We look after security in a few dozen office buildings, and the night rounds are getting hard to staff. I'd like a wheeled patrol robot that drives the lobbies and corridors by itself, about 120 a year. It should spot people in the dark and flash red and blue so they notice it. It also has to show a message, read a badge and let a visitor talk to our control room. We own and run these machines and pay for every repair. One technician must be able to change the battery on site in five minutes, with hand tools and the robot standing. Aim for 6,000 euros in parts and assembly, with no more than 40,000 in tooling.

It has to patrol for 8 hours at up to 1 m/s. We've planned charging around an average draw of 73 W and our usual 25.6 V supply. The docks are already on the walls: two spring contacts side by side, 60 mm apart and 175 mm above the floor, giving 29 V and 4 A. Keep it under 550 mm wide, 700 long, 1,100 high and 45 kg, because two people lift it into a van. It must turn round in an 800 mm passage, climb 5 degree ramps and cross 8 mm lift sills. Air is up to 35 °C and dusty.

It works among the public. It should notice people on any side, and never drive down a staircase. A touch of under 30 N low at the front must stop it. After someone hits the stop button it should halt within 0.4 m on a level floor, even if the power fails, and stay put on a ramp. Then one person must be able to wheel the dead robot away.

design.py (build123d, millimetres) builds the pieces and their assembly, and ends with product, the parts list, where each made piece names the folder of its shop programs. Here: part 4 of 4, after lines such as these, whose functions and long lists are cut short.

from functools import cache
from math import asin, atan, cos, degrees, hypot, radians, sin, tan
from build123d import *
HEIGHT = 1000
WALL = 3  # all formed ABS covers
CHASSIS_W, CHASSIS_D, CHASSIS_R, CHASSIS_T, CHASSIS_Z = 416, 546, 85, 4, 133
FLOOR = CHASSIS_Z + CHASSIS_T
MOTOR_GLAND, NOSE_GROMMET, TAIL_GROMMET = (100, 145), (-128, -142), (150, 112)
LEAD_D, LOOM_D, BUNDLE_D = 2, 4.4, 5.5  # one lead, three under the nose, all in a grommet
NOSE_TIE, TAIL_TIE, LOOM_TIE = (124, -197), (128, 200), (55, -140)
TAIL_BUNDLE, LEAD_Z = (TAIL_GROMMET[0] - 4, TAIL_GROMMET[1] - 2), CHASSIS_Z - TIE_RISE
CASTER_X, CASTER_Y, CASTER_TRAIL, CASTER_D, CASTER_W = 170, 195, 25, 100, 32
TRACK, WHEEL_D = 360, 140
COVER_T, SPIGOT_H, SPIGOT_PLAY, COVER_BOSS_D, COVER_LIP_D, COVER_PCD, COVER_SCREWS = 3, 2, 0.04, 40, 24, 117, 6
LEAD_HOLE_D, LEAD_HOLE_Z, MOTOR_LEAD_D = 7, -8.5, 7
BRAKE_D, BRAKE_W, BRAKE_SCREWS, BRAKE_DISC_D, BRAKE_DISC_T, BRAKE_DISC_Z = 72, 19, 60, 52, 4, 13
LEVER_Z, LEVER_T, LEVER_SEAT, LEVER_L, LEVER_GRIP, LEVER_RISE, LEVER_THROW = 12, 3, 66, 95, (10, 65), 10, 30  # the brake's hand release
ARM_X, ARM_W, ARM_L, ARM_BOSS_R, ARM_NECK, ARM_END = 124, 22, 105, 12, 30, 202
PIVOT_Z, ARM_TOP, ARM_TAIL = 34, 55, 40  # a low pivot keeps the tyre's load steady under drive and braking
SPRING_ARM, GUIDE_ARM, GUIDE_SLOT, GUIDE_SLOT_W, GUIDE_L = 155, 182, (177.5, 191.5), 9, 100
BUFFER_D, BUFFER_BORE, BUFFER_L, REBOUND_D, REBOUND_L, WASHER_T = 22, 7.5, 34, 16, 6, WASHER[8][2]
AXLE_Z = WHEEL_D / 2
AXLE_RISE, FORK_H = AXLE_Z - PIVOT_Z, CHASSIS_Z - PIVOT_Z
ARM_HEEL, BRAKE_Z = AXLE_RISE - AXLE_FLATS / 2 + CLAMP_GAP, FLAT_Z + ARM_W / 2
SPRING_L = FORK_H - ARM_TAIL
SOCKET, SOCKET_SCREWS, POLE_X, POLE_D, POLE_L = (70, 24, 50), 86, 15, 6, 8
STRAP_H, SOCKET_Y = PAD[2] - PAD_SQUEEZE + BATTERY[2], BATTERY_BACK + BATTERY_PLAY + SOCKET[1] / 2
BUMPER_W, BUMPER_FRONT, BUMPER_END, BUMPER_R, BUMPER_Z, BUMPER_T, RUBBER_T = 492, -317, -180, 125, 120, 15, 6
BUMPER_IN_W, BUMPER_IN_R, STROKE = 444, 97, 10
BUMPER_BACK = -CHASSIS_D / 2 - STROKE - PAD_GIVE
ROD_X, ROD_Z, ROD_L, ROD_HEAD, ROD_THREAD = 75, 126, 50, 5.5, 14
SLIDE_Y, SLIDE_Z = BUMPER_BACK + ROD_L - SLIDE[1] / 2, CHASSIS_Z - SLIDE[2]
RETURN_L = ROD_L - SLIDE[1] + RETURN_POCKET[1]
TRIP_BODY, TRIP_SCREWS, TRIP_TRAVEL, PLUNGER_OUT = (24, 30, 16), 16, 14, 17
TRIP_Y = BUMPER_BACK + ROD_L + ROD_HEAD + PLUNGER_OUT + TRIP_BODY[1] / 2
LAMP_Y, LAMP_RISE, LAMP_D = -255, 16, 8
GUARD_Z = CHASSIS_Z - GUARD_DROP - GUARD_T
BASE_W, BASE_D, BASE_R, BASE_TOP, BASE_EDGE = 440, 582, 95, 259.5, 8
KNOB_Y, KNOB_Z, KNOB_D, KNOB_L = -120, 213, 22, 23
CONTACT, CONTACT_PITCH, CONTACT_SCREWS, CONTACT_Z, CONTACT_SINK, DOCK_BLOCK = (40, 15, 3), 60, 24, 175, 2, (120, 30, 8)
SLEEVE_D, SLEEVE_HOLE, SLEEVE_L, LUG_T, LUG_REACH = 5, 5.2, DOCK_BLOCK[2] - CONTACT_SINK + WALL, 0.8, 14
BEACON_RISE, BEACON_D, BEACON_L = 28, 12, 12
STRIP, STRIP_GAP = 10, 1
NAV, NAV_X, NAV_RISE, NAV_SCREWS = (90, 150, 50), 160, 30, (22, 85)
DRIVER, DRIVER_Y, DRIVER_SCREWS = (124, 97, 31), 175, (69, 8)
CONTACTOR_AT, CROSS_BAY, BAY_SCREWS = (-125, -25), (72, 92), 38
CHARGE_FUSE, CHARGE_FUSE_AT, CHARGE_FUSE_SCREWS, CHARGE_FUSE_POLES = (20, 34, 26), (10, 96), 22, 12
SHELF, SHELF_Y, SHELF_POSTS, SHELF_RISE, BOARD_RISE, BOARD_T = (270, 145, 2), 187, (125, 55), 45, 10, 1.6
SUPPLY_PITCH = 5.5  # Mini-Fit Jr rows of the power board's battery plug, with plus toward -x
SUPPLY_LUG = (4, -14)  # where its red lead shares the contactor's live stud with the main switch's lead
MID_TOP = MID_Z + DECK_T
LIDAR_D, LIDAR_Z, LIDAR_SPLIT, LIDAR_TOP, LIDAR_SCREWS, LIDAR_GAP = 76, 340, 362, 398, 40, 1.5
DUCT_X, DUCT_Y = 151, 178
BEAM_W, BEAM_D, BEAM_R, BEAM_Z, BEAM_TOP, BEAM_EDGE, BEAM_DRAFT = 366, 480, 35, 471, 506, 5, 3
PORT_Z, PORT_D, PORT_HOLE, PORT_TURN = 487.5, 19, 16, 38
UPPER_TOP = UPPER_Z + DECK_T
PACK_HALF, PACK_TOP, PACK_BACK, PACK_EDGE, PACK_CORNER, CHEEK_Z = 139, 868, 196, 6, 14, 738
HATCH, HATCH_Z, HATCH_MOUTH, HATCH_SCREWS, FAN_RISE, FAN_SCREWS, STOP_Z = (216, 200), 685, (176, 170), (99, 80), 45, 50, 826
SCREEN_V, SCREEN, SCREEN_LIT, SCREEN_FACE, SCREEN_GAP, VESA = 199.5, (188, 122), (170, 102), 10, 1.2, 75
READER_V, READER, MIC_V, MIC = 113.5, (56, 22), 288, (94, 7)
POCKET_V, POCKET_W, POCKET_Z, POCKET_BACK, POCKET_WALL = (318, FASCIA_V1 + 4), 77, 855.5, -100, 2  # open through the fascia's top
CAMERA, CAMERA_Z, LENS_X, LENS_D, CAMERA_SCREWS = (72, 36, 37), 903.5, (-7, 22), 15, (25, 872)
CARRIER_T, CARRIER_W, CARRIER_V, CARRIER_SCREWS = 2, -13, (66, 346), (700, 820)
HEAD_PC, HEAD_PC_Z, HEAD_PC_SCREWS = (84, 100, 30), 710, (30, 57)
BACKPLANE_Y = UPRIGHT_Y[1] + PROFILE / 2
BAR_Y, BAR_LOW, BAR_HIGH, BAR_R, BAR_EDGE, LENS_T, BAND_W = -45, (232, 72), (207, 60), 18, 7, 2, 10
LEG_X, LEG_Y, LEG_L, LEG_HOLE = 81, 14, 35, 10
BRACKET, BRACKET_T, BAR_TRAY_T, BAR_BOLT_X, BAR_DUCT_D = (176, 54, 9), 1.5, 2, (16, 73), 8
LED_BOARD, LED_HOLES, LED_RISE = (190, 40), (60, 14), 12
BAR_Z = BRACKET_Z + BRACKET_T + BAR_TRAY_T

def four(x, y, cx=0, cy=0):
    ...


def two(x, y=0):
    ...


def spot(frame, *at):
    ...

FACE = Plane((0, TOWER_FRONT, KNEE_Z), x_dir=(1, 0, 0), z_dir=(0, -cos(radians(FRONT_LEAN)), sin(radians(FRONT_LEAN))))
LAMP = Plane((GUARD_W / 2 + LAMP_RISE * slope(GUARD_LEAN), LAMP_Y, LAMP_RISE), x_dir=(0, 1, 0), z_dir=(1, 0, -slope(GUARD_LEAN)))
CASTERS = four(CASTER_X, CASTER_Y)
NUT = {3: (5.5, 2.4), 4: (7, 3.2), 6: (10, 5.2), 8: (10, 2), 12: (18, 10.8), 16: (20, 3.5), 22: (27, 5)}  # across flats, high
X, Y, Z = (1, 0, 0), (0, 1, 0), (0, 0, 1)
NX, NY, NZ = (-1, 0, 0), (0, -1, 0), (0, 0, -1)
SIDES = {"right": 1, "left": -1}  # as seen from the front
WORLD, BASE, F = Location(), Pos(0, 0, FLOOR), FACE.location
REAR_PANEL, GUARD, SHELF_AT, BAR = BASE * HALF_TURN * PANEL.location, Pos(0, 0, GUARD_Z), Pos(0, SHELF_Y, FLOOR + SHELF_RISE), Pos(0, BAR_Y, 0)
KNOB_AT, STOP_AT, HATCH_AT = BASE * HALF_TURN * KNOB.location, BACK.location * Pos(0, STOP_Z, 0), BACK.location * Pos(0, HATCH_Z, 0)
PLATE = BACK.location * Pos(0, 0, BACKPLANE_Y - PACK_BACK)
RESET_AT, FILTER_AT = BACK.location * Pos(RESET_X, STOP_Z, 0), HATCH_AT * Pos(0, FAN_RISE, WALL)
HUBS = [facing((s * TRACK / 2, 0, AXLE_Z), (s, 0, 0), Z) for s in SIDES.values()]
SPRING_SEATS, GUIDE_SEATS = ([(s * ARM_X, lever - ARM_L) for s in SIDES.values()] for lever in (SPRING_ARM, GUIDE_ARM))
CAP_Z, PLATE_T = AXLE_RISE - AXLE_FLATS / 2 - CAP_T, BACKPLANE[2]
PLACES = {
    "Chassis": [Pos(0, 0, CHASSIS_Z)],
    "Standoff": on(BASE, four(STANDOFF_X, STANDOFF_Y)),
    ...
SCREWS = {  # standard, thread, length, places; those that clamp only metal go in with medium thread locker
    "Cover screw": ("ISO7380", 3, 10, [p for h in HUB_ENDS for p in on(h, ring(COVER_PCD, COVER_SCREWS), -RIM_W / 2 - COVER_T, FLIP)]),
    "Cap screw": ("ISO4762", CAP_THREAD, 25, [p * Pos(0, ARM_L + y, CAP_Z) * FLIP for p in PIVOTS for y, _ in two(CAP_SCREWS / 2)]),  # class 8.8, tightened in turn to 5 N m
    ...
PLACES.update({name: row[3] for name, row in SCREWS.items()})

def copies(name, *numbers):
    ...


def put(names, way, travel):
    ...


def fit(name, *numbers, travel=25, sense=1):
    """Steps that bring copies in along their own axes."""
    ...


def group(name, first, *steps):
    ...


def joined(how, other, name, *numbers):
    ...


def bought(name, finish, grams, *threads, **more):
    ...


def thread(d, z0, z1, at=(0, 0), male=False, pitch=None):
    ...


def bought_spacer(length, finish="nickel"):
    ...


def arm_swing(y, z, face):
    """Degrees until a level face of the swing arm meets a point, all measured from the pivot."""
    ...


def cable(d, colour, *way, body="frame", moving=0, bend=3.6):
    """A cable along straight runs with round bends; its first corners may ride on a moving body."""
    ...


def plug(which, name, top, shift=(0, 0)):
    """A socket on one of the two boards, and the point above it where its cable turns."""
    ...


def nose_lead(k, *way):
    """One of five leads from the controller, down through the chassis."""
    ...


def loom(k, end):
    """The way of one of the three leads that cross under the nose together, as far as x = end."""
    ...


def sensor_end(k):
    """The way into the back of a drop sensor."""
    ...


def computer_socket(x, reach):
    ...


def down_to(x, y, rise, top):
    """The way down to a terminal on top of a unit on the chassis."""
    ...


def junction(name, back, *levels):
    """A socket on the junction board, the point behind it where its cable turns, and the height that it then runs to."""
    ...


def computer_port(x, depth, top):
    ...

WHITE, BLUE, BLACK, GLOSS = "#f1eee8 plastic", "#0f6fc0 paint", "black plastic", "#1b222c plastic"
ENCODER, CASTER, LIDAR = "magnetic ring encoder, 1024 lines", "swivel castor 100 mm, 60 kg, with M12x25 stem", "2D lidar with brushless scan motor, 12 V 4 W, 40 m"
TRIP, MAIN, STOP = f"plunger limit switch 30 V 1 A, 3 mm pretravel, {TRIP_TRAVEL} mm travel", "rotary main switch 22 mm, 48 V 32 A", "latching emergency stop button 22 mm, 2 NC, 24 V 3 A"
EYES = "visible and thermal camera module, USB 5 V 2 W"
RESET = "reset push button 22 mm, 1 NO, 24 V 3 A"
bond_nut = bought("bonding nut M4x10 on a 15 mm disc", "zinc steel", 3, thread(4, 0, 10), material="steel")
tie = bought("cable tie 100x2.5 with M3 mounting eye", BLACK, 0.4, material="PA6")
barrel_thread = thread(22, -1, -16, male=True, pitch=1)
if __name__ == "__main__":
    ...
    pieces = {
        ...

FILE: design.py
        "Floor lamp": bought("blue LED panel lamp 8 mm, 12 V 0.3 W", "#2f5cff plastic", 3, thread(LAMP_D, -0.5, -8, male=True, pitch=0.75)),
        "Lamp nut": bought("panel nut M8x0.75", "nickel", 0.6, thread(LAMP_D, 0, NUT[LAMP_D][1], pitch=0.75), material="brass"),
        "Shell nut": bond_nut,
        "Face nut": bond_nut,
        "Hatch nut": bond_nut,
        "Seam nut": bond_nut,
        "Contact sleeve": bought(f"spacer sleeve {SLEEVE_D}x3.2x{SLEEVE_L}", "nickel", 0.9, material="brass"),
        "Contact washer": {"bought": "ISO7089 M3"},
        "Contact lug": bought("ring terminal M3 for 1.5 mm2", "nickel", 0.7, material="copper"),
        "Contact nut": {"bought": "ISO10511 M3"},
        "Dock receiver": bought("infrared dock beacon receiver 3.3 V 0.01 W in a rubber sleeve", "black rubber", 3, material="rubber"),
        "Main switch": bought(MAIN, BLACK, 45, barrel_thread),
        "Main knob": bought(MAIN, BLACK, 10),
        "Stop switch": bought(STOP, "yellow plastic", 40, barrel_thread),
        "Stop head": bought(STOP, "red plastic", 12),
        "Reset switch": bought(RESET, BLACK, 30, barrel_thread),
        "Reset head": bought(RESET, "blue plastic", 4),
        "Switch seal": bought("sealing washer for 22 mm controls, NBR", "black rubber", 0.1, material="rubber NBR"),
        "Panel nut": bought("panel nut M22x1", BLACK, 2, thread(22, 0, NUT[22][1], pitch=1)),
        "Computer spacer": bought_spacer(NAV_RISE),
        "Navigation computer": bought("fanless navigation computer 12 V 15 W", "#4a4e55 paint", 900),
        "Motor driver": bought("two-channel servo driver 24 V, 15 A rated and 30 A peak each, CAN, soft start, Hall and encoder inputs, separate 24 V 2 W logic supply", "black anodised", 420),
        "Contactor": bought("DC contactor 50 A with mirror contact, coil 24 V 2 W", BLACK, 190),
        "Fuse holder": bought("fuse holder with blade fuse 32 V 30 A", "#b03020 plastic", 60),
        "Charge fuse": bought("fuse holder with blade fuse 32 V 7.5 A", "#b03020 plastic", 20),
        "Safety relay": bought("two-channel safety relay 24 V 1.5 W, monitored reset, 2 NO 6 A", "yellow plastic", 120),
        "Shelf spacer": bought_spacer(SHELF_RISE),
        "Board standoff": {"bought": f"STANDOFF M3x{BOARD_RISE}"},
        "Lamp standoff": {"bought": f"STANDOFF M3x{LED_RISE}"},
        "Gland": {"bought": "GLAND M16"},
        "Gland nut": bought("gland lock nut M16x1.5", "nickel", 3, thread(16, 0, NUT[16][1], pitch=1.5), material="brass"),
        "Trunk grommet": bought("grommet 18x21 for 4 mm sheet", "black rubber", 1.5, material="rubber"),
        "Lead tie": tie,
        "Loom tie": tie,
        "Bundle tie": tie,
        "Grommet": bought("grommet 10x13 for 4 mm sheet", "black rubber", 1, material="rubber"),
        "Right light strip": bought("silicone LED neon strip 10x10, blue, 12 V 3 W", "#8fa8ff plastic", 100, material="silicone"),
        "Left light strip": bought("silicone LED neon strip 10x10, red, 12 V 3 W", "#ff8fa6 plastic", 100, material="silicone"),
        "Lidar base": bought(LIDAR, "#15181f plastic", 130, *[thread(3, 0, 8, at) for at in four(LIDAR_SCREWS / 2, LIDAR_SCREWS / 2)]),
        "Lidar head": bought(LIDAR, "#15181f plastic", 70),
        "Hanger": bought("hexagon spacer M4x65, female-female", "nickel", 20, thread(4, 0, 12), thread(4, 65, 53), material="brass"),
        "Beam spacer": bought_spacer(BEAM_TOP - WALL - UPPER_TOP),
        "Sonar": bought("ultrasonic sensor 40 kHz, 60 degree beam, 5 V 0.1 W, in a rubber sleeve", "#16303c rubber", 10, material="rubber"),
        "Slot nut": bought("slot nut M4 with spring ball, series 20", "zinc steel", 3, thread(4, -0.4, -5.4), material="steel"),
        "Carrier washer": {"bought": "ISO7089 M4"},
        "Backplane washer": {"bought": "ISO7089 M4"},
        "Screen": bought("8 inch touch monitor 12 V 5 W, VESA 75", "#a8e2fa plastic", 480, *[thread(4, 0, 8, at) for at in four(VESA / 2, VESA / 2)]),
        "Card reader": bought("RFID card reader, USB 5 V 0.5 W", "#2a323e plastic", 35, *[thread(4, 0, 8, at) for at in two(READER[0] / 2)]),
        "Microphone": bought("four-microphone array, USB 5 V 0.5 W", BLACK, 30, *[thread(4, 0, 8, at) for at in two(MIC[0] / 2 - 7)]),
        "Interface computer": bought("interface computer with Wi-Fi, 4G and amplifier, 12 V 8 W", "#4a4e55 paint", 300),
        "Junction standoff": {"bought": f"STANDOFF M3x{BOARD_RISE}"},
        "Stay": bought_spacer(PACK_BACK - WALL - BACKPLANE_Y - PLATE_T),
        "Speaker": bought("panel loudspeaker 36 mm, 4 ohm 3 W", BLACK, 45),
        "Camera": bought(EYES, "#343a46 plastic", 110),
        "Camera lens": bought(EYES, "#4d5a6e plastic", 1),
        "Thermal lens": bought(EYES, "#c4ccc2 plastic", 2),
        "Antenna": bought("adhesive antenna 50x14", BLACK, 2),
        "Fan": bought("fan 60x15, 12 V 1 W", BLACK, 35),
        "Fan guard": bought("fan guard 60 mm", "zinc steel", 12, material="steel"),
        "Fan nut": {"bought": "ISO4032 M4"},
        "Filter frame": bought("fan filter frame 60 mm", BLACK, 3),
        "Filter cover": bought("push-on cover for a 60 mm fan filter", BLACK, 5),
        "Bar leg": bought_spacer(LEG_L, "blackened steel"),
        "Bar nut": {"bought": "DIN1587 M6"},
        "Lens nut": {"bought": "CLINCH M3"},
        "Lens washer": {"bought": "NYLON M3"},
        **{name: {"bought": f"{kind} {'' if kind == 'TAPPING' else 'M'}{d}x{length}", "finish": "zinc steel"} for name, (kind, d, length, _) in SCREWS.items()},
    }

    bodies = {"frame": ["Chassis-1"], "bumper": ["Bumper rail-1", "Bumper rubber-1", *copies("Bumper rod"), *copies("Bumper pad")], "lidar": ["Lidar head-1"],
              "main knob": ["Main knob-1"], "stop head": ["Stop head-1"], "reset head": ["Reset head-1"]}
    joints = [
        {"name": "lidar", "type": "hinge", "on": "frame", "moves": "lidar", "at": [0, 0, LIDAR_SPLIT], "axis": Z},
        # Hit at one corner, the rail also swings 2 to 3 degrees in its slots and presses that side's switch alone
        {"name": "bumper", "type": "slide", "on": "frame", "moves": "bumper", "at": [0, SLIDE_Y, ROD_Z], "axis": Y, "range": [0, STROKE]},
        {"name": "main switch", "type": "hinge", "on": "frame", "moves": "main knob", "at": spot(KNOB_AT, 0, 0, 0), "axis": Plane(KNOB_AT).z_dir, "range": [0, 90], "holds_by": ["Main switch-1", "Main knob-1"]},
        {"name": "stop button", "type": "slide", "on": "frame", "moves": "stop head", "at": spot(STOP_AT, 0, 0, 0), "axis": NY, "range": [0, 4], "holds_by": ["Stop switch-1", "Stop head-1"]},
        {"name": "reset button", "type": "slide", "on": "frame", "moves": "reset head", "at": spot(RESET_AT, 0, 0, 0), "axis": NY, "range": [0, 4], "holds_by": ["Reset switch-1", "Reset head-1"]},
    ]
    stops = [{"joint": "bumper", "at": 0, "between": ["Bumper rod-1", "Bumper guide-1"]}, {"joint": "bumper", "at": STROKE, "between": ["Bumper pad-1", "Bumper guide-1"]}]
    drives = [{"joint": "lidar", "by": ["Lidar base-1", "Lidar head-1"], "rated": 0.01, "peak": 0.02, "speed": 3600}]
    joins = [
        ["Bumper rubber-1", "Bumper rail-1", "glue"], *joined("glue", "Bumper rail-1", "Bumper pad"), ["Battery pad-1", "Battery strap-1", "glue"],
        *joined("press", "Battery tray-1", "Tray nut"), *joined("glue", "Chassis-1", "Buffer"), *joined("glue", "Chassis-1", "Spring pilot", 3, 4),
        *joined("press", "Shelf-1", "Board standoff"), *joined("press", "Backplane-1", "Junction standoff"), *joined("press", "Bar tray-1", "Lamp standoff"), *joined("press", "Bar tray-1", "Lens nut"),
        *joined("glue", "Right shell-1", "Shell nut", 1, 2, 3, 4), *joined("glue", "Left shell-1", "Shell nut", 5, 6, 7, 8),
        *joined("glue", "Front panel-1", "Shell nut", 9, 10), *joined("glue", "Rear panel-1", "Shell nut", 11, 12), ["Dock receiver-1", "Rear panel-1", "press"],
        ["Right light strip-1", "Middle deck-1", "glue"], ["Left light strip-1", "Middle deck-1", "glue"], *joined("glue", "Deck-1", "Side rib"), *joined("glue", "Deck-1", "End rib"),
        *[pair for name in ("Right pillar", "Left pillar") for other in ("Deck-1", "Ceiling-1") for pair in joined("glue", other, name)],
        *joined("press", "Beam-1", "Sonar"), ["Tower sill-1", "Beam-1", "glue"], ["Screen bezel-1", "Screen-1", "glue"],
        *[pair for name in ("Face nut", "Seam strip", "Roof strip", "Speaker", "Fascia", "Brow") for pair in joined("glue", "Front shell-1", name)],
        *joined("glue", "Seam strip-1", "Seam nut", 1, 2, 3), *joined("glue", "Seam strip-2", "Seam nut", 4, 5, 6),
        ["Camera pocket-1", "Fascia-1", "glue"], ["Bar band-1", "Red lens-1", "glue"], ["Filter cover-1", "Filter frame-1", "press"],
        *[pair for name in ("Cheek", "Antenna", "Hatch nut") for pair in joined("glue", "Rear shell-1", name)],
    ]
    springs, followers, cables, order = [], [], [], []
    droop, bump = arm_swing(GUIDE_ARM + REBOUND_D / 2, FORK_H - GUIDE_L + WASHER_T + REBOUND_L, ARM_HEEL), arm_swing(GUIDE_ARM + BUFFER_D / 2, FORK_H - BUFFER_L, ARM_TAIL)

    for k, (side, s) in enumerate(SIDES.items(), 1):
        arm, wheel, ends, hub = f"{side} arm", f"{side} wheel", (2 * k - 1, 2 * k), HUBS[k - 1]
        inward, outward, seat = (-s, 0, 0), (s, 0, 0), SPRING_SEATS[k - 1]
        one = {name: f"{name}-{k}" for name in PLACES}
        cover_screws = range(2 * COVER_SCREWS * (k - 1) + 1, 2 * COVER_SCREWS * k + 1)
        bodies[arm] = [one[n] for n in ("Swing arm", "Spring pilot", "Axle cap", "Axle", "Stator key", "Stator", "Encoder head", "Hall board", "Lead sleeve", "Lead bush", "Brake")] + [c for n in ("Pivot bush", "Cap screw", "Brake screw", "Bearing inner ring") for c in copies(n, *ends)]
        bodies[wheel] = [one[n] for n in ("Rim", "Magnet ring", "Tyre", "Encoder ring", "Hub cover", "Brake cover", "Brake disc")] + copies("Bearing outer ring", *ends) + copies("Cover screw", *cover_screws)
        bodies[f"{side} plunger"], bodies[f"{side} release"] = [one["Switch plunger"]], [one["Brake lever"]]
        followers.append({"joint": f"{side} plunger", "between": [one["Switch plunger"], one["Bumper rod"]], "toward": -1})
        joints += [
            {"name": f"{side} plunger", "type": "slide", "on": "frame", "moves": f"{side} plunger", "at": [s * ROD_X, TRIP_Y, ROD_Z], "axis": Y, "range": [0, TRIP_TRAVEL]},
            {"name": arm, "type": "hinge", "on": "frame", "moves": arm, "at": [s * ARM_X, -ARM_L, PIVOT_Z], "axis": X, "range": [droop, bump]},
            {"name": wheel, "type": "hinge", "on": arm, "moves": wheel, "at": [s * TRACK / 2, 0, AXLE_Z], "axis": X},
            # With both levers down, a dead robot rolls at a push of about 10 N.
            {"name": f"{side} brake release", "type": "hinge", "on": arm, "moves": f"{side} release", "at": spot(hub, 0, 0, BRAKE_Z + LEVER_Z), "axis": NX, "range": [0, LEVER_THROW], "holds_by": [one["Brake"], one["Brake lever"]]},
        ]
        stops += [{"joint": arm, "at": droop, "between": [one["Swing arm"], one["Rebound pad"]]}, {"joint": arm, "at": bump, "between": [one["Swing arm"], one["Buffer"]]}]
        drives.append({"joint": wheel, "by": [one["Stator"], one["Magnet ring"]], "rated": 5, "peak": 9, "speed": 820, "brake": True})
        springs += [
            {"copy": one["Wheel spring"], "from": ["frame", [*seat, CHASSIS_Z]], "to": [arm, [*seat, CHASSIS_Z - SPRING_L]]},
            {"copy": one["Bumper spring"], "from": ["frame", [s * ROD_X, BUMPER_BACK + RETURN_L, ROD_Z]], "to": ["bumper", [s * ROD_X, BUMPER_BACK, ROD_Z]]},
        ]
        joins += [
            *joined("press", one["Pivot fork"], "Fork dowel", *ends), *joined("press", one["Swing arm"], "Pivot bush", *ends), [one["Spring pilot"], one["Swing arm"], "glue"], [one["Lead bush"], one["Axle"], "press"],
            *joined("press", one["Axle"], "Bearing inner ring", ends[1]), *[[f"Bearing outer ring-{n}", one[cover], "press"] for n, cover in zip(ends, ("Brake cover", "Hub cover"))],
            [one["Stator"], one["Axle"], "press"], [one["Encoder head"], one["Stator"], "glue"], [one["Hall board"], one["Stator"], "glue"], [one["Lead sleeve"], one["Axle"], "glue"], [one["Encoder ring"], one["Brake cover"], "glue"],
            [one["Magnet ring"], one["Rim"], "glue"], [one["Tyre"], one["Rim"], "glue"], [one["Rebound pad"], one["Guide bolt"], "press"],
        ]
        (x, y), (tail_x, tail_y), jacket = MOTOR_GLAND, TAIL_BUNDLE, LEAD_HOLE_Z - 14
        brake_x, brake_plug = s * (TRACK / 2 + BRAKE_Z + 6), (*plug("power", f"{side} brake", 216), (s * 50, tail_y + 6, 216))
        cables += [
            cable(MOTOR_LEAD_D, "black", spot(hub, 0, 0, jacket), (s * 80, 0, AXLE_Z), (s * 80, y / 2, AXLE_Z - 22), (s * x, y, AXLE_Z), (s * x, y, FLOOR + 26), (s * (DRIVER[0] / 2 + 2), y, FLOOR + 26), body=arm, moving=2),
            *[cable(2.2, "yellow", spot(hub, 1.15 + u, v, jacket), spot(hub, 1.15 + u, v, LEAD_HOLE_Z + u), spot(hub, -29, v, LEAD_HOLE_Z + u), body=arm, moving=3, bend=2.8) for u, v in ((-1.15, -1.15), (-1.15, 1.15), (1.15, -1.15))],
            cable(2.2, "green", spot(hub, 2.3, 1.15, jacket), *[spot(hub, *p, LEAD_HOLE_Z + 1.15) for p in ((2.3, 1.15), (-17, 1.15), (-17, 9.7))], body=arm, moving=4),
            cable(1.5, "green", *[spot(PLACES["Encoder head"][k - 1], x, 0, z) for x, z in ((6, -9.2), (6, -13), (20, -13))], body=arm, moving=3),
            cable(3.5, "orange", (brake_x, BRAKE_D / 2, AXLE_Z), (brake_x, 60, AXLE_Z), (brake_x, 88, AXLE_Z - 12), (s * (tail_x - 1), tail_y, AXLE_Z + 10), (s * (tail_x - 1), tail_y, 216), *brake_plug[::-1], body=arm, moving=2),
        ]
        order += [
            group(f"{side} rotor", one["Rim"], put(one["Magnet ring"], inward, 40), put(one["Tyre"], inward, 50)),
            group(f"{side} inner cover", one["Brake cover"], put([f"Bearing inner ring-{ends[0]}", f"Bearing outer ring-{ends[0]}"], outward, 15), put(one["Encoder ring"], outward, 15)),
            group(f"{side} outer cover", one["Hub cover"], put([f"Bearing inner ring-{ends[1]}", f"Bearing outer ring-{ends[1]}"], inward, 15)),
            group(f"{side} drive", one["Axle"], put(one["Stator key"], Z, 10), put(one["Stator"], inward, 95), put([one["Encoder head"], one["Hall board"]], inward, 20), put(one["Lead sleeve"], NZ, 10), put(f"@{side} rotor", inward, 105),
                  put(f"@{side} inner cover", inward, 75), put(f"@{side} outer cover", outward, 20), *fit("Cover screw", *cover_screws, travel=12), put([one["Brake"], one["Brake disc"], one["Brake lever"]], inward, 90), put(one["Lead bush"], inward, 15)),
            group(f"{side} corner", one["Swing arm"], *fit("Pivot bush", *ends, sense=-1), put(one["Spring pilot"], Z, 10), put(f"@{side} drive", NZ, 60), put(one["Axle cap"], NZ, 20), *fit("Cap screw", *ends), *fit("Brake screw", *ends, travel=35)),
            group(f"{side} fork", one["Pivot fork"], *fit("Fork dowel", *ends)),
            group(f"{side} guide", one["Guide bolt"], put(one["Guide washer"], Z, 120), put(one["Rebound pad"], Z, 120)),
        ]

    for k, (x, y) in enumerate(CASTERS, 1):
        bodies[f"caster {k}"], bodies[f"caster wheel {k}"] = [f"Caster fork-{k}"], [f"Caster wheel-{k}"]
        joints += [
            {"name": f"swivel {k}", "type": "hinge", "on": "frame", "moves": f"caster {k}", "at": [x, y, CHASSIS_Z - 11], "axis": Z},
            {"name": f"caster wheel {k}", "type": "hinge", "on": f"caster {k}", "moves": f"caster wheel {k}", "at": [x, y + CASTER_TRAIL, CASTER_D / 2], "axis": X},
        ]

    out = tuple(FACE.z_dir)
    back = tuple(-FACE.z_dir)
    order += [
        group("bumper", "Bumper rail-1", put("Bumper rubber-1", NY, 20), *fit("Bumper pad")),
        group("tray", "Battery tray-1", *fit("Tray nut", travel=8)),
        group("strap", "Battery strap-1", put("Battery pad-1", NZ, 110)),
        group("guard", "Nose guard-1", *fit("Floor lamp"), *fit("Lamp nut", travel=9)),
        group("boards", "Shelf-1", *fit("Board standoff", sense=-1), put(["Power board-1", "Control board-1"], Z, 20), *fit("Board screw")),
        group("right shell", "Right shell-1", *fit("Shell nut", 1, 2, 3, 4)),
        group("left shell", "Left shell-1", *fit("Shell nut", 5, 6, 7, 8), *fit("Switch seal", 1), put(["Main switch-1", "Main knob-1"], Plane(KNOB_AT).z_dir, 50), *fit("Panel nut", 1, travel=45)),
        group("front panel", "Front panel-1", *fit("Shell nut", 9, 10)),
        group("rear panel", "Rear panel-1", *fit("Shell nut", 11, 12), *fit("Dock block"), *fit("Contact sleeve"), *fit("Dock contact"), *fit("Contact screw"),
              *fit("Contact washer"), *fit("Contact lug"), *fit("Contact nut"), *fit("Dock receiver")),
        group("lidar", "Lidar stool-1", put(["Lidar base-1", "Lidar head-1"], Z, 20), *fit("Lidar screw", travel=12)),
        group("middle deck", "Middle deck-1", *fit("Trunk grommet", 4, 5), *fit("Post"), *fit("Post screw", 1, 2, 3, 4), put(["Right light strip-1", "Left light strip-1"], Z, 20),
              *fit("Side rib"), *fit("End rib"), *fit("Rib screw")),
        group("ceiling", "Ceiling-1", *fit("Hanger"), *fit("Hanger screw", 1, 2, 3, 4)),
        group("upper deck", "Upper deck-1", *fit("Trunk grommet", 6, 7), *fit("Upright"), *fit("Upright screw", 1, 2, 3, 4), *fit("Beam spacer")),
        group("beam", "Beam-1", *fit("Sonar"), *fit("Tower sill")),
        group("screen", "Face carrier-1", put(["Screen-1", "Card reader-1", "Microphone-1"], out, 20), *fit("Screen screw"), put("Screen bezel-1", out, 10)),
        group("fascia", "Fascia-1", put("Camera pocket-1", back, 30)),
        group("tower front", "Front shell-1", *fit("Face nut"), *fit("Seam strip"), *fit("Seam nut"), *fit("Roof strip"), *fit("Speaker"), put("Brow-1", Z, 30),
              put("@fascia", out, 50), put(["Camera-1", "Camera lens-1", "Thermal lens-1"], Y, 50), *fit("Camera screw")),
        group("backplane", "Backplane-1", *fit("Junction standoff", sense=-1), put(["Interface computer-1", "Junction board-1"], Y, 20), *fit("Computer screw"), *fit("Junction screw"), *fit("Stay")),
        group("tower rear", "Rear shell-1", put(copies("Cheek"), NY, 20), *fit("Antenna"), *fit("Hatch nut"), *fit("Switch seal", 2, 3),
              *[put([f"{name} switch-1", f"{name} head-1"], Y, 50) for name in ("Stop", "Reset")], *fit("Panel nut", 2, 3, travel=45)),
        group("filter", "Filter cover-1", *fit("Filter mat", sense=-1)),
        group("hatch", "Hatch-1", *fit("Fan"), *fit("Filter frame"), *fit("Fan screw", travel=30), *fit("Fan guard"), *fit("Fan nut"), put("@filter", Y, 20)),
        group("bar", "Bar tray-1", *fit("Lens nut", travel=5), *fit("Lamp standoff", sense=-1), put("Bar bracket-1", NZ, 20), *fit("Bar bolt"), *fit("Bar nut"), *fit("Grommet", 2)),
        group("red lens", "Red lens-1", put("Bar band-1", NX, 20)),
        {"put": ["Chassis-1"]}, *fit("Trunk grommet", 1, 2, 3), *fit("Gland"), *fit("Gland nut"),
        *fit("Bundle tie"), *fit("Tie screw", 7, 8, 9), *fit("Lead tie"), *fit("Loom tie"), *fit("Tie screw", *range(1, 7)),
        put("@right fork", NZ, 30), put("@left fork", NZ, 30), *fit("Fork screw"), put(copies("Buffer") + copies("Spring pilot", 3, 4), NZ, 30), put(copies("Wheel spring"), NZ, 60),
        put("@right corner", NZ, 60), put("@left corner", NZ, 60), *fit("Pivot pin", travel=55, sense=-1), put(copies("Pin clip"), NZ, 20),
        put("@right guide", NZ, 120), put("@left guide", NZ, 120), *fit("Guide nut"),
        *fit("Standoff"), *fit("Standoff screw", 1, 2, 3, 4), put(copies("Drop sensor"), NZ, 30), *fit("Sensor screw"), put(copies("Bumper rest"), NZ, 30), *fit("Rest screw"),
        *[put([f"Caster plate-{k}", f"Caster fork-{k}", f"Caster wheel-{k}"], NZ, 40) for k in range(1, 5)], *fit("Caster washer", travel=30), *fit("Caster nut", travel=30),
        put(copies("Bumper guide"), NZ, 30), *fit("Slide washer"), *fit("Guide screw"), put(copies("Bumper spring"), NY, 30), put("@bumper", NY, 140), *fit("Bumper rod", travel=65),
        *[put([f"Bumper switch-{k}", f"Switch plunger-{k}"], NZ, 30) for k in (1, 2)], *fit("Switch washer"), *fit("Switch screw"),
        put("@tray", Z, 130), *fit("Tray screw", 3, 4), put("@strap", Z, 30), *fit("Strap screw"), *fit("Wheel arch"), *fit("Arch screw"), *fit("Computer spacer"),
        put(["Navigation computer-1", "Motor driver-1", "Contactor-1", "Fuse holder-1", "Charge fuse-1", "Safety relay-1"], Z, 130), put(["Battery socket-1", *copies("Socket pin")], Z, 130), *fit("Case screw"),
        *fit("Shelf spacer"), put("@boards", Z, 90), *fit("Shelf screw"),
        put("@middle deck", Z, 40), *fit("Standoff screw", 5, 6, 7, 8),
        put("@right shell", X, 130), put("@left shell", NX, 130), put("@rear panel", Y, 60), *fit("Shell screw", *range(1, 9), 11, 12, travel=14),
        *fit("Guard spacer"), put("@guard", NZ, 50), *fit("Guard screw"),
        put("Deck-1", Z, 220), put(copies("Right pillar") + copies("Left pillar"), Z, 200), put("@ceiling", Z, 80), put("@upper deck", Z, 30), *fit("Post screw", 5, 6, 7, 8), *fit("Hanger screw", 5, 6, 7, 8),
        put("@beam", Z, 460), *fit("Beam screw"),
        put(copies("Slot nut"), Z, 340), put("@screen", NY, 120), *fit("Carrier washer"), *fit("Carrier screw"),
        put("Crown plate-1", Z, 20), *fit("Grommet", 1), *fit("Upright screw", 5, 6, 7, 8),
        put("@tower front", NY, 300), *fit("Face screw"), put("@backplane", Y, 40), *fit("Backplane washer"), *fit("Backplane screw"),
        put("@tower rear", Y, 160), *fit("Stay screw"), *fit("Seam screw"), put("@hatch", Y, 40), *fit("Hatch screw"),
        *fit("Bar leg", travel=40), put("@bar", Z, 30), *fit("Leg screw"), *fit("Lamp board"), *fit("Lamp screw"),
        put("@red lens", Z, 50), put("Blue lens-1", Z, 50), *fit("Lens washer"), *fit("Lens screw"),
        put("@lidar", NZ, 280), *fit("Stool screw"), put("Battery-1", NY, 380), *fit("Tray screw", 1, 2), put("@front panel", NY, 60), *fit("Shell screw", 9, 10, travel=55),
    ]

    # Rails:
    #   25.6 V battery, 30 A: pack, socket, fuse, main switch, contactor, motor driver (2 x 10.5 A rated, 2 x 19 A for seconds at peak torque); a black lead returns.
    #   29 V charge, 4 A: dock contacts, the power board's fuse and diodes, a 7.5 A fuse beside the socket, the pack's own charge contact. It reaches the robot only
    #     through the pack and the main switch, so a robot that is switched off is dead on its dock and still charges. The tower's rail sleeps meanwhile.
    #   25.6 V control, 5 A: from the contactor's live stud to the power board.
    #   24 V regulated, 1.5 A, power board: the driver's logic with encoders and Halls, which stay on through every stop; the safety relay, and through one of its contacts
    #     and the switches of both brake levers the contactor's coil. The stop button's two channels, the reset button and the contactor's mirror contact end on the relay.
    #     The control board reads the chain, and must itself hold coil and brakes on: a bump, a drop or its watchdog also cuts the drives and lets the brakes close.
    #   12 V hold, 1 A, power board: both brakes, through the relay's other contact. For the first half second of a release the board lifts them to 24 V.
    #   12 V base, 3 A, power board: navigation computer, lidar and control board, which switches the light strips, floor lamp and (data trunk) light bar.
    #   12 V tower, 3 A, power board: by the power trunk the interface computer, screen and fan.
    #   5 V and 3.3 V, 1 A, control board: bumper switches, drop sensors and dock receiver (nose and tail leads) and sonars (data trunk).
    # On patrol the pack gives 73 W: 52 to the base's and the tower's rails, 6 to the 24 V rail, 6 to the brakes and 9 to the wheels. Nine tenths of its 717 Wh last 8.8 hours.
    # Both trunks end on the junction board, where each of the tower's leads has a socket of its own.
    # Each hub's phases (1.5 mm2), encoder and Halls share one lead to the driver. Driver, drop sensors and the pack's gauge are on the control board's CAN bus; it also
    # measures the pack's thermistor and the volts of pack and dock. The drop sensors see the floor 0.5 m ahead of the casters, and slow the robot for what is low.
    # Lidar, control board and interface computer report to the navigation computer; camera, microphone, card reader, speakers
    # and antennas hang on the interface computer. The battery and dock leads are single wires; every other cable has its return and signals as further cores.
    (bay_x, bay_y), (cross_x, cross_y), (tail_x, tail_y), (fuse_x, fuse_y) = CONTACTOR_AT, CROSS_BAY, TAIL_BUNDLE, CHARGE_FUSE_AT
    knob_end, driver_side, driver_y, driver_z = spot(KNOB_AT, 0, 0, -42)[0], -DRIVER[0] / 2 - 2, DRIVER_Y + 25, FLOOR + 20
    lugs = [[spot(lug, 0, LUG_REACH + run, 2) for run in (0, 36)] for lug in PLACES["Contact lug"]]
    cables += [
        cable(7, "red", *down_to(-24, SOCKET_Y, SOCKET[2], 214)[::-1], *down_to(22 - cross_x, cross_y, 32, 214)),
        cable(7, "red", *down_to(-22 - cross_x, cross_y, 32, KNOB_Z - 4)[::-1], (-146, 30, KNOB_Z - 4), (-146, KNOB_Y, KNOB_Z - 4), (knob_end, KNOB_Y, KNOB_Z - 4)),
        cable(7, "red", (knob_end, KNOB_Y, KNOB_Z + 5), (bay_x, KNOB_Y, KNOB_Z + 5), *down_to(bay_x, bay_y - 18, 54, KNOB_Z + 5)),
        cable(7, "red", (bay_x + 7, bay_y + 32, driver_z), (bay_x + 7, 50, driver_z), (-112, 110, driver_z), (-112, driver_y + 4.5, driver_z), (driver_side, driver_y + 4.5, driver_z)),
        cable(7, "black", (-SOCKET[0] / 2, SOCKET_Y, FLOOR + 35), (-112, SOCKET_Y, FLOOR + 35), (-112, driver_y - 4.5, FLOOR + 35), (driver_side, driver_y - 4.5, driver_z + 4)),
        cable(3.6, "black", *plug("power", "battery", 234, (SUPPLY_PITCH / 2, 0)), *down_to(24, SOCKET_Y, SOCKET[2], 234)),
        cable(3.6, "red", *plug("power", "battery", 250, (-SUPPLY_PITCH / 2, 0)), (-100, 60, 250), *down_to(bay_x + SUPPLY_LUG[0], bay_y + SUPPLY_LUG[1], 54, 250)),
        cable(3, "red", *plug("power", "dock", 228, (-4, 0)), (fuse_x, 200, 228), *down_to(fuse_x, fuse_y + CHARGE_FUSE_POLES, CHARGE_FUSE[2] + 4, 228)),
        cable(3.6, "red", *down_to(fuse_x, fuse_y - CHARGE_FUSE_POLES, CHARGE_FUSE[2] + 4, 203)[::-1], *down_to(fuse_x, SOCKET_Y, SOCKET[2], 203)),
        cable(3, "orange", *plug("power", "driver", 214), (143, driver_y, 214), (143, driver_y, driver_z), (-driver_side, driver_y, driver_z)),
        *[cable(3, colour, *plug("power", "dock", lug[1][2], (shift, 0)), *lug[::-1]) for lug, shift, colour in zip(lugs, (4, 0), ("red", "black"))],
        cable(3, "grey", *plug("control", "battery", 226), *down_to(-8, SOCKET_Y, SOCKET[2], 226)),
        cable(4, "orange", *plug("power", "relay", 220), *down_to(cross_x, cross_y, 49, 220)),
        cable(3, "orange", *plug("power", "coil", 240), (-100, 48, 240), *down_to(bay_x, bay_y, 54, 240)),
        cable(3, "yellow", *down_to(cross_x - 18, cross_y, 49, 234)[::-1], (-105, 70, 234), *down_to(bay_x - 3, bay_y + 18, 54, 234)),
        cable(3.6, "orange", *plug("power", "link", 222), *plug("control", "link", 222)[::-1]),
        cable(4, "orange", *plug("power", "computer", 224), (NAV_X + 10, 122, 224), (NAV_X + 10, 122, FLOOR + NAV_RISE + 35), computer_socket(10, 0)[1]),
        cable(4, "grey", *plug("control", "driver", 222), (-40, 268, 222), (-40, 268, driver_z), (-40, DRIVER_Y + DRIVER[1] / 2 + 2, driver_z)),
        cable(4, "grey", *plug("control", "computer", 245), (NAV_X + 30, 105, 245), *computer_socket(30, 27)),
        *[cable(3, "white", *plug("control", "strips", 234 + 2 * s, (0, -3 * s)), (10 * s, 225, 234 + 2 * s), (10 * s, 225, MID_TOP + STRIP / 2), (10 * s, BASE_D / 2 - STRIP, MID_TOP + STRIP / 2)) for s in (-1, 1)],
        cable(4, "blue", (0, 0, LIDAR_Z - 5), (0, 0, 274), (0, 58, 274), (85, 58, 274), (NAV_X - 10, 20, 274), (NAV_X - 10, 20, 232), (NAV_X - 10, 96, 232), *computer_socket(-10, 18)),
        *[nose_lead(k, *way, (s * ROD_X, TRIP_Y + TRIP_BODY[1] / 2, way[-1][2])) for k, s, way in ((0, 1, loom(1, ROD_X)), (4, -1, [(-ROD_X, -152, 127)]))],
        *[nose_lead(k, *way, *[(s * NOSE_TIE[0], y, LEAD_Z) for y in (-185, -215)], *sensor_end(n)) for k, n, s, way in ((3, 0, -1, []), (1, 1, 1, loom(0, 94)))],
        nose_lead(2, *loom(2, 84), (84, -165, 113), (84, LAMP_Y, GUARD_Z + 18), spot(GUARD * LAMP.location, 0, 0, -8)),
        *[cable(LEAD_D, "grey", *plug("control", "tail", z, (0, shift)), *[(s * (tail_x + (BUNDLE_D - LEAD_D) / 2), tail_y, level) for level in (z, LEAD_Z)], *[(s * TAIL_TIE[0], y, LEAD_Z) for y in (160, 218)], *sensor_end(n))
          for n, s, z, shift in ((2, -1, 222, -4), (3, 1, 252, 0))],
        cable(2, "grey", *plug("control", "tail", 228, (0, 4)), (0, 258, 228), (0, 258, CONTACT_Z + BEACON_RISE), spot(PLACES["Dock receiver"][0], 0, 0, -BEACON_L)),
        cable(6, "orange", *plug("power", "tower", 226), (DUCT_X - 2, DUCT_Y + 3, 226), (DUCT_X - 2, DUCT_Y + 3, 478), (DUCT_X - 18, DUCT_Y - 6, 535), *junction("power", 160, 535)[::-1]),
        cable(5, "yellow", *down_to(cross_x + 18, cross_y, 49, 230)[::-1], (DUCT_X, DUCT_Y - 4, 230), (DUCT_X, DUCT_Y - 4, 478), (128, 150, 540), (85, 150, 700), (60, 150, STOP_Z - 62), (0, 130, STOP_Z - 45), (0, 130, STOP_Z), spot(STOP_AT, 0, 0, -42)),
        cable(3, "yellow", spot(STOP_AT, 11, 0, -36), spot(RESET_AT, -11, 0, -36)),
        cable(4, "grey", *plug("control", "tower", 222), (-115, 239, 222), (2 - DUCT_X, DUCT_Y + 3, 222), (2 - DUCT_X, DUCT_Y + 3, 478), (18 - DUCT_X, DUCT_Y - 6, 530), *junction("data", 160, 530)[::-1]),
        cable(4, "blue", *computer_socket(-30, 40)[::-1], (NAV_X - 30, 118, 240), (0, 160, 240), (-DUCT_X, DUCT_Y - 4, 240), (-DUCT_X, DUCT_Y - 4, 478), (20 - DUCT_X, DUCT_Y - 20, 524),
              (-66, 150, 524), (-66, 108, HEAD_PC_Z - 35), spot(PLATE, HEAD_PC[0] / 2 + 2, HEAD_PC_Z - 35, PLATE_T + 15)),
        cable(4, "orange", *junction("computer", 141), (66, 141, HEAD_PC_Z - 35), (66, 108, HEAD_PC_Z - 35), spot(PLATE, -HEAD_PC[0] / 2 - 2, HEAD_PC_Z - 35, PLATE_T + 15)),
        cable(3, "orange", *junction("screen", 128, 535), (24, -50, 535), spot(F, 5, SCREEN_V - 2, -50), spot(F, 5, SCREEN_V - 2, CARRIER_W - 6)),
        cable(2.5, "black", *junction("fan", 167), (0, PACK_BACK - 8, 670), (0, PACK_BACK - 8, HATCH_Z + FAN_RISE - 30)),
        cable(4, "white", *junction("light bar", 145, 848), (0, BAR_Y, 856), (0, BAR_Y, BAR_Z - BAR_TRAY_T + LED_RISE)),
        *[cable(2.5, "grey", *junction(f"{name} sonar", 137, PORT_Z), (30 * s, -120, PORT_Z), spot(port, 0, 0, -40), spot(port, 0, 0, -20)) for s, name, port in zip((-1, 0, 1), ("left", "middle", "right"), PLACES["Sonar"])],
        *[cable(2.5, "grey", *junction(f"{name} rear sonar", 175, PORT_Z), spot(port, 0, 0, -40), spot(port, 0, 0, -20)) for name, port in zip(("right", "left"), PLACES["Sonar"][3:])],
        cable(4, "black", *computer_port(-6, 10, 830), (-6, -30, 830), spot(F, 0, SCREEN_V, -60), spot(F, 0, SCREEN_V, CARRIER_W - 6)),
        cable(4, "black", *computer_port(6, 20, 840), (14, -25, 840), (14, -25, CAMERA_Z), (14, POCKET_BACK + CAMERA[1], CAMERA_Z)),
        cable(3, "black", *computer_port(-16, 10, 824), (-16, -50, 824), spot(F, 0, MIC_V, -40), spot(F, 0, MIC_V, CARRIER_W)),
        cable(3, "black", *computer_port(16, 10, 824), (16, -10, 824), spot(F, 0, READER_V, -70), spot(F, 0, READER_V, CARRIER_W)),
        *[cable(2.5, "red", *computer_port(21 * s, 20, 834), (30 * s, 20, 834), spot(seat, 0, 0, -45), spot(seat, 0, 0, -22)) for s, seat in zip((-1, 1), PLACES["Speaker"])],
        *[cable(1.5, "grey", *computer_port(14 * s, 26, 790), (80 * s, 170, STOP_Z), (80 * s, PACK_BACK - WALL - 1, STOP_Z)) for s in (-1, 1)],
    ]

    product = {
        "name": "Indoor security patrol robot",
        "yearly": 120,
        "pieces": pieces,
        "bodies": bodies,
        "joins": joins,
        "joints": joints,
        "stops": stops,
        "springs": springs,
        "followers": followers,
        "drives": drives,
        "rolls": {"along": NY, "wheels": [["right wheel", "Tyre-1"], ["left wheel", "Tyre-2"], *[[f"caster wheel {k}", f"Caster wheel-{k}"] for k in range(1, 5)]]},
        "cables": cables,
        "order": order,
        "show": [
            {"light": True, "seconds": 0.4},
            {"move": {"roll": 700, "lidar": 1080}, "seconds": 2.2},
            {"move": {"bumper": STROKE, "right arm": 4, "left arm": 4, "lidar": 1260}, "seconds": 0.5},
            {"move": {"bumper": 0, "right arm": 0, "left arm": 0, "lidar": 1620, **{f"swivel {k}": 180 for k in range(1, 5)}}, "seconds": 0.9},
            {"move": {"roll": 0, "lidar": 2520}, "seconds": 2},
        ],
        "spec": {"size": [BUMPER_W, None, HEIGHT], "grams": 36000, "volts": 25.6, "watts": 73, "run_hours": 8},
    }
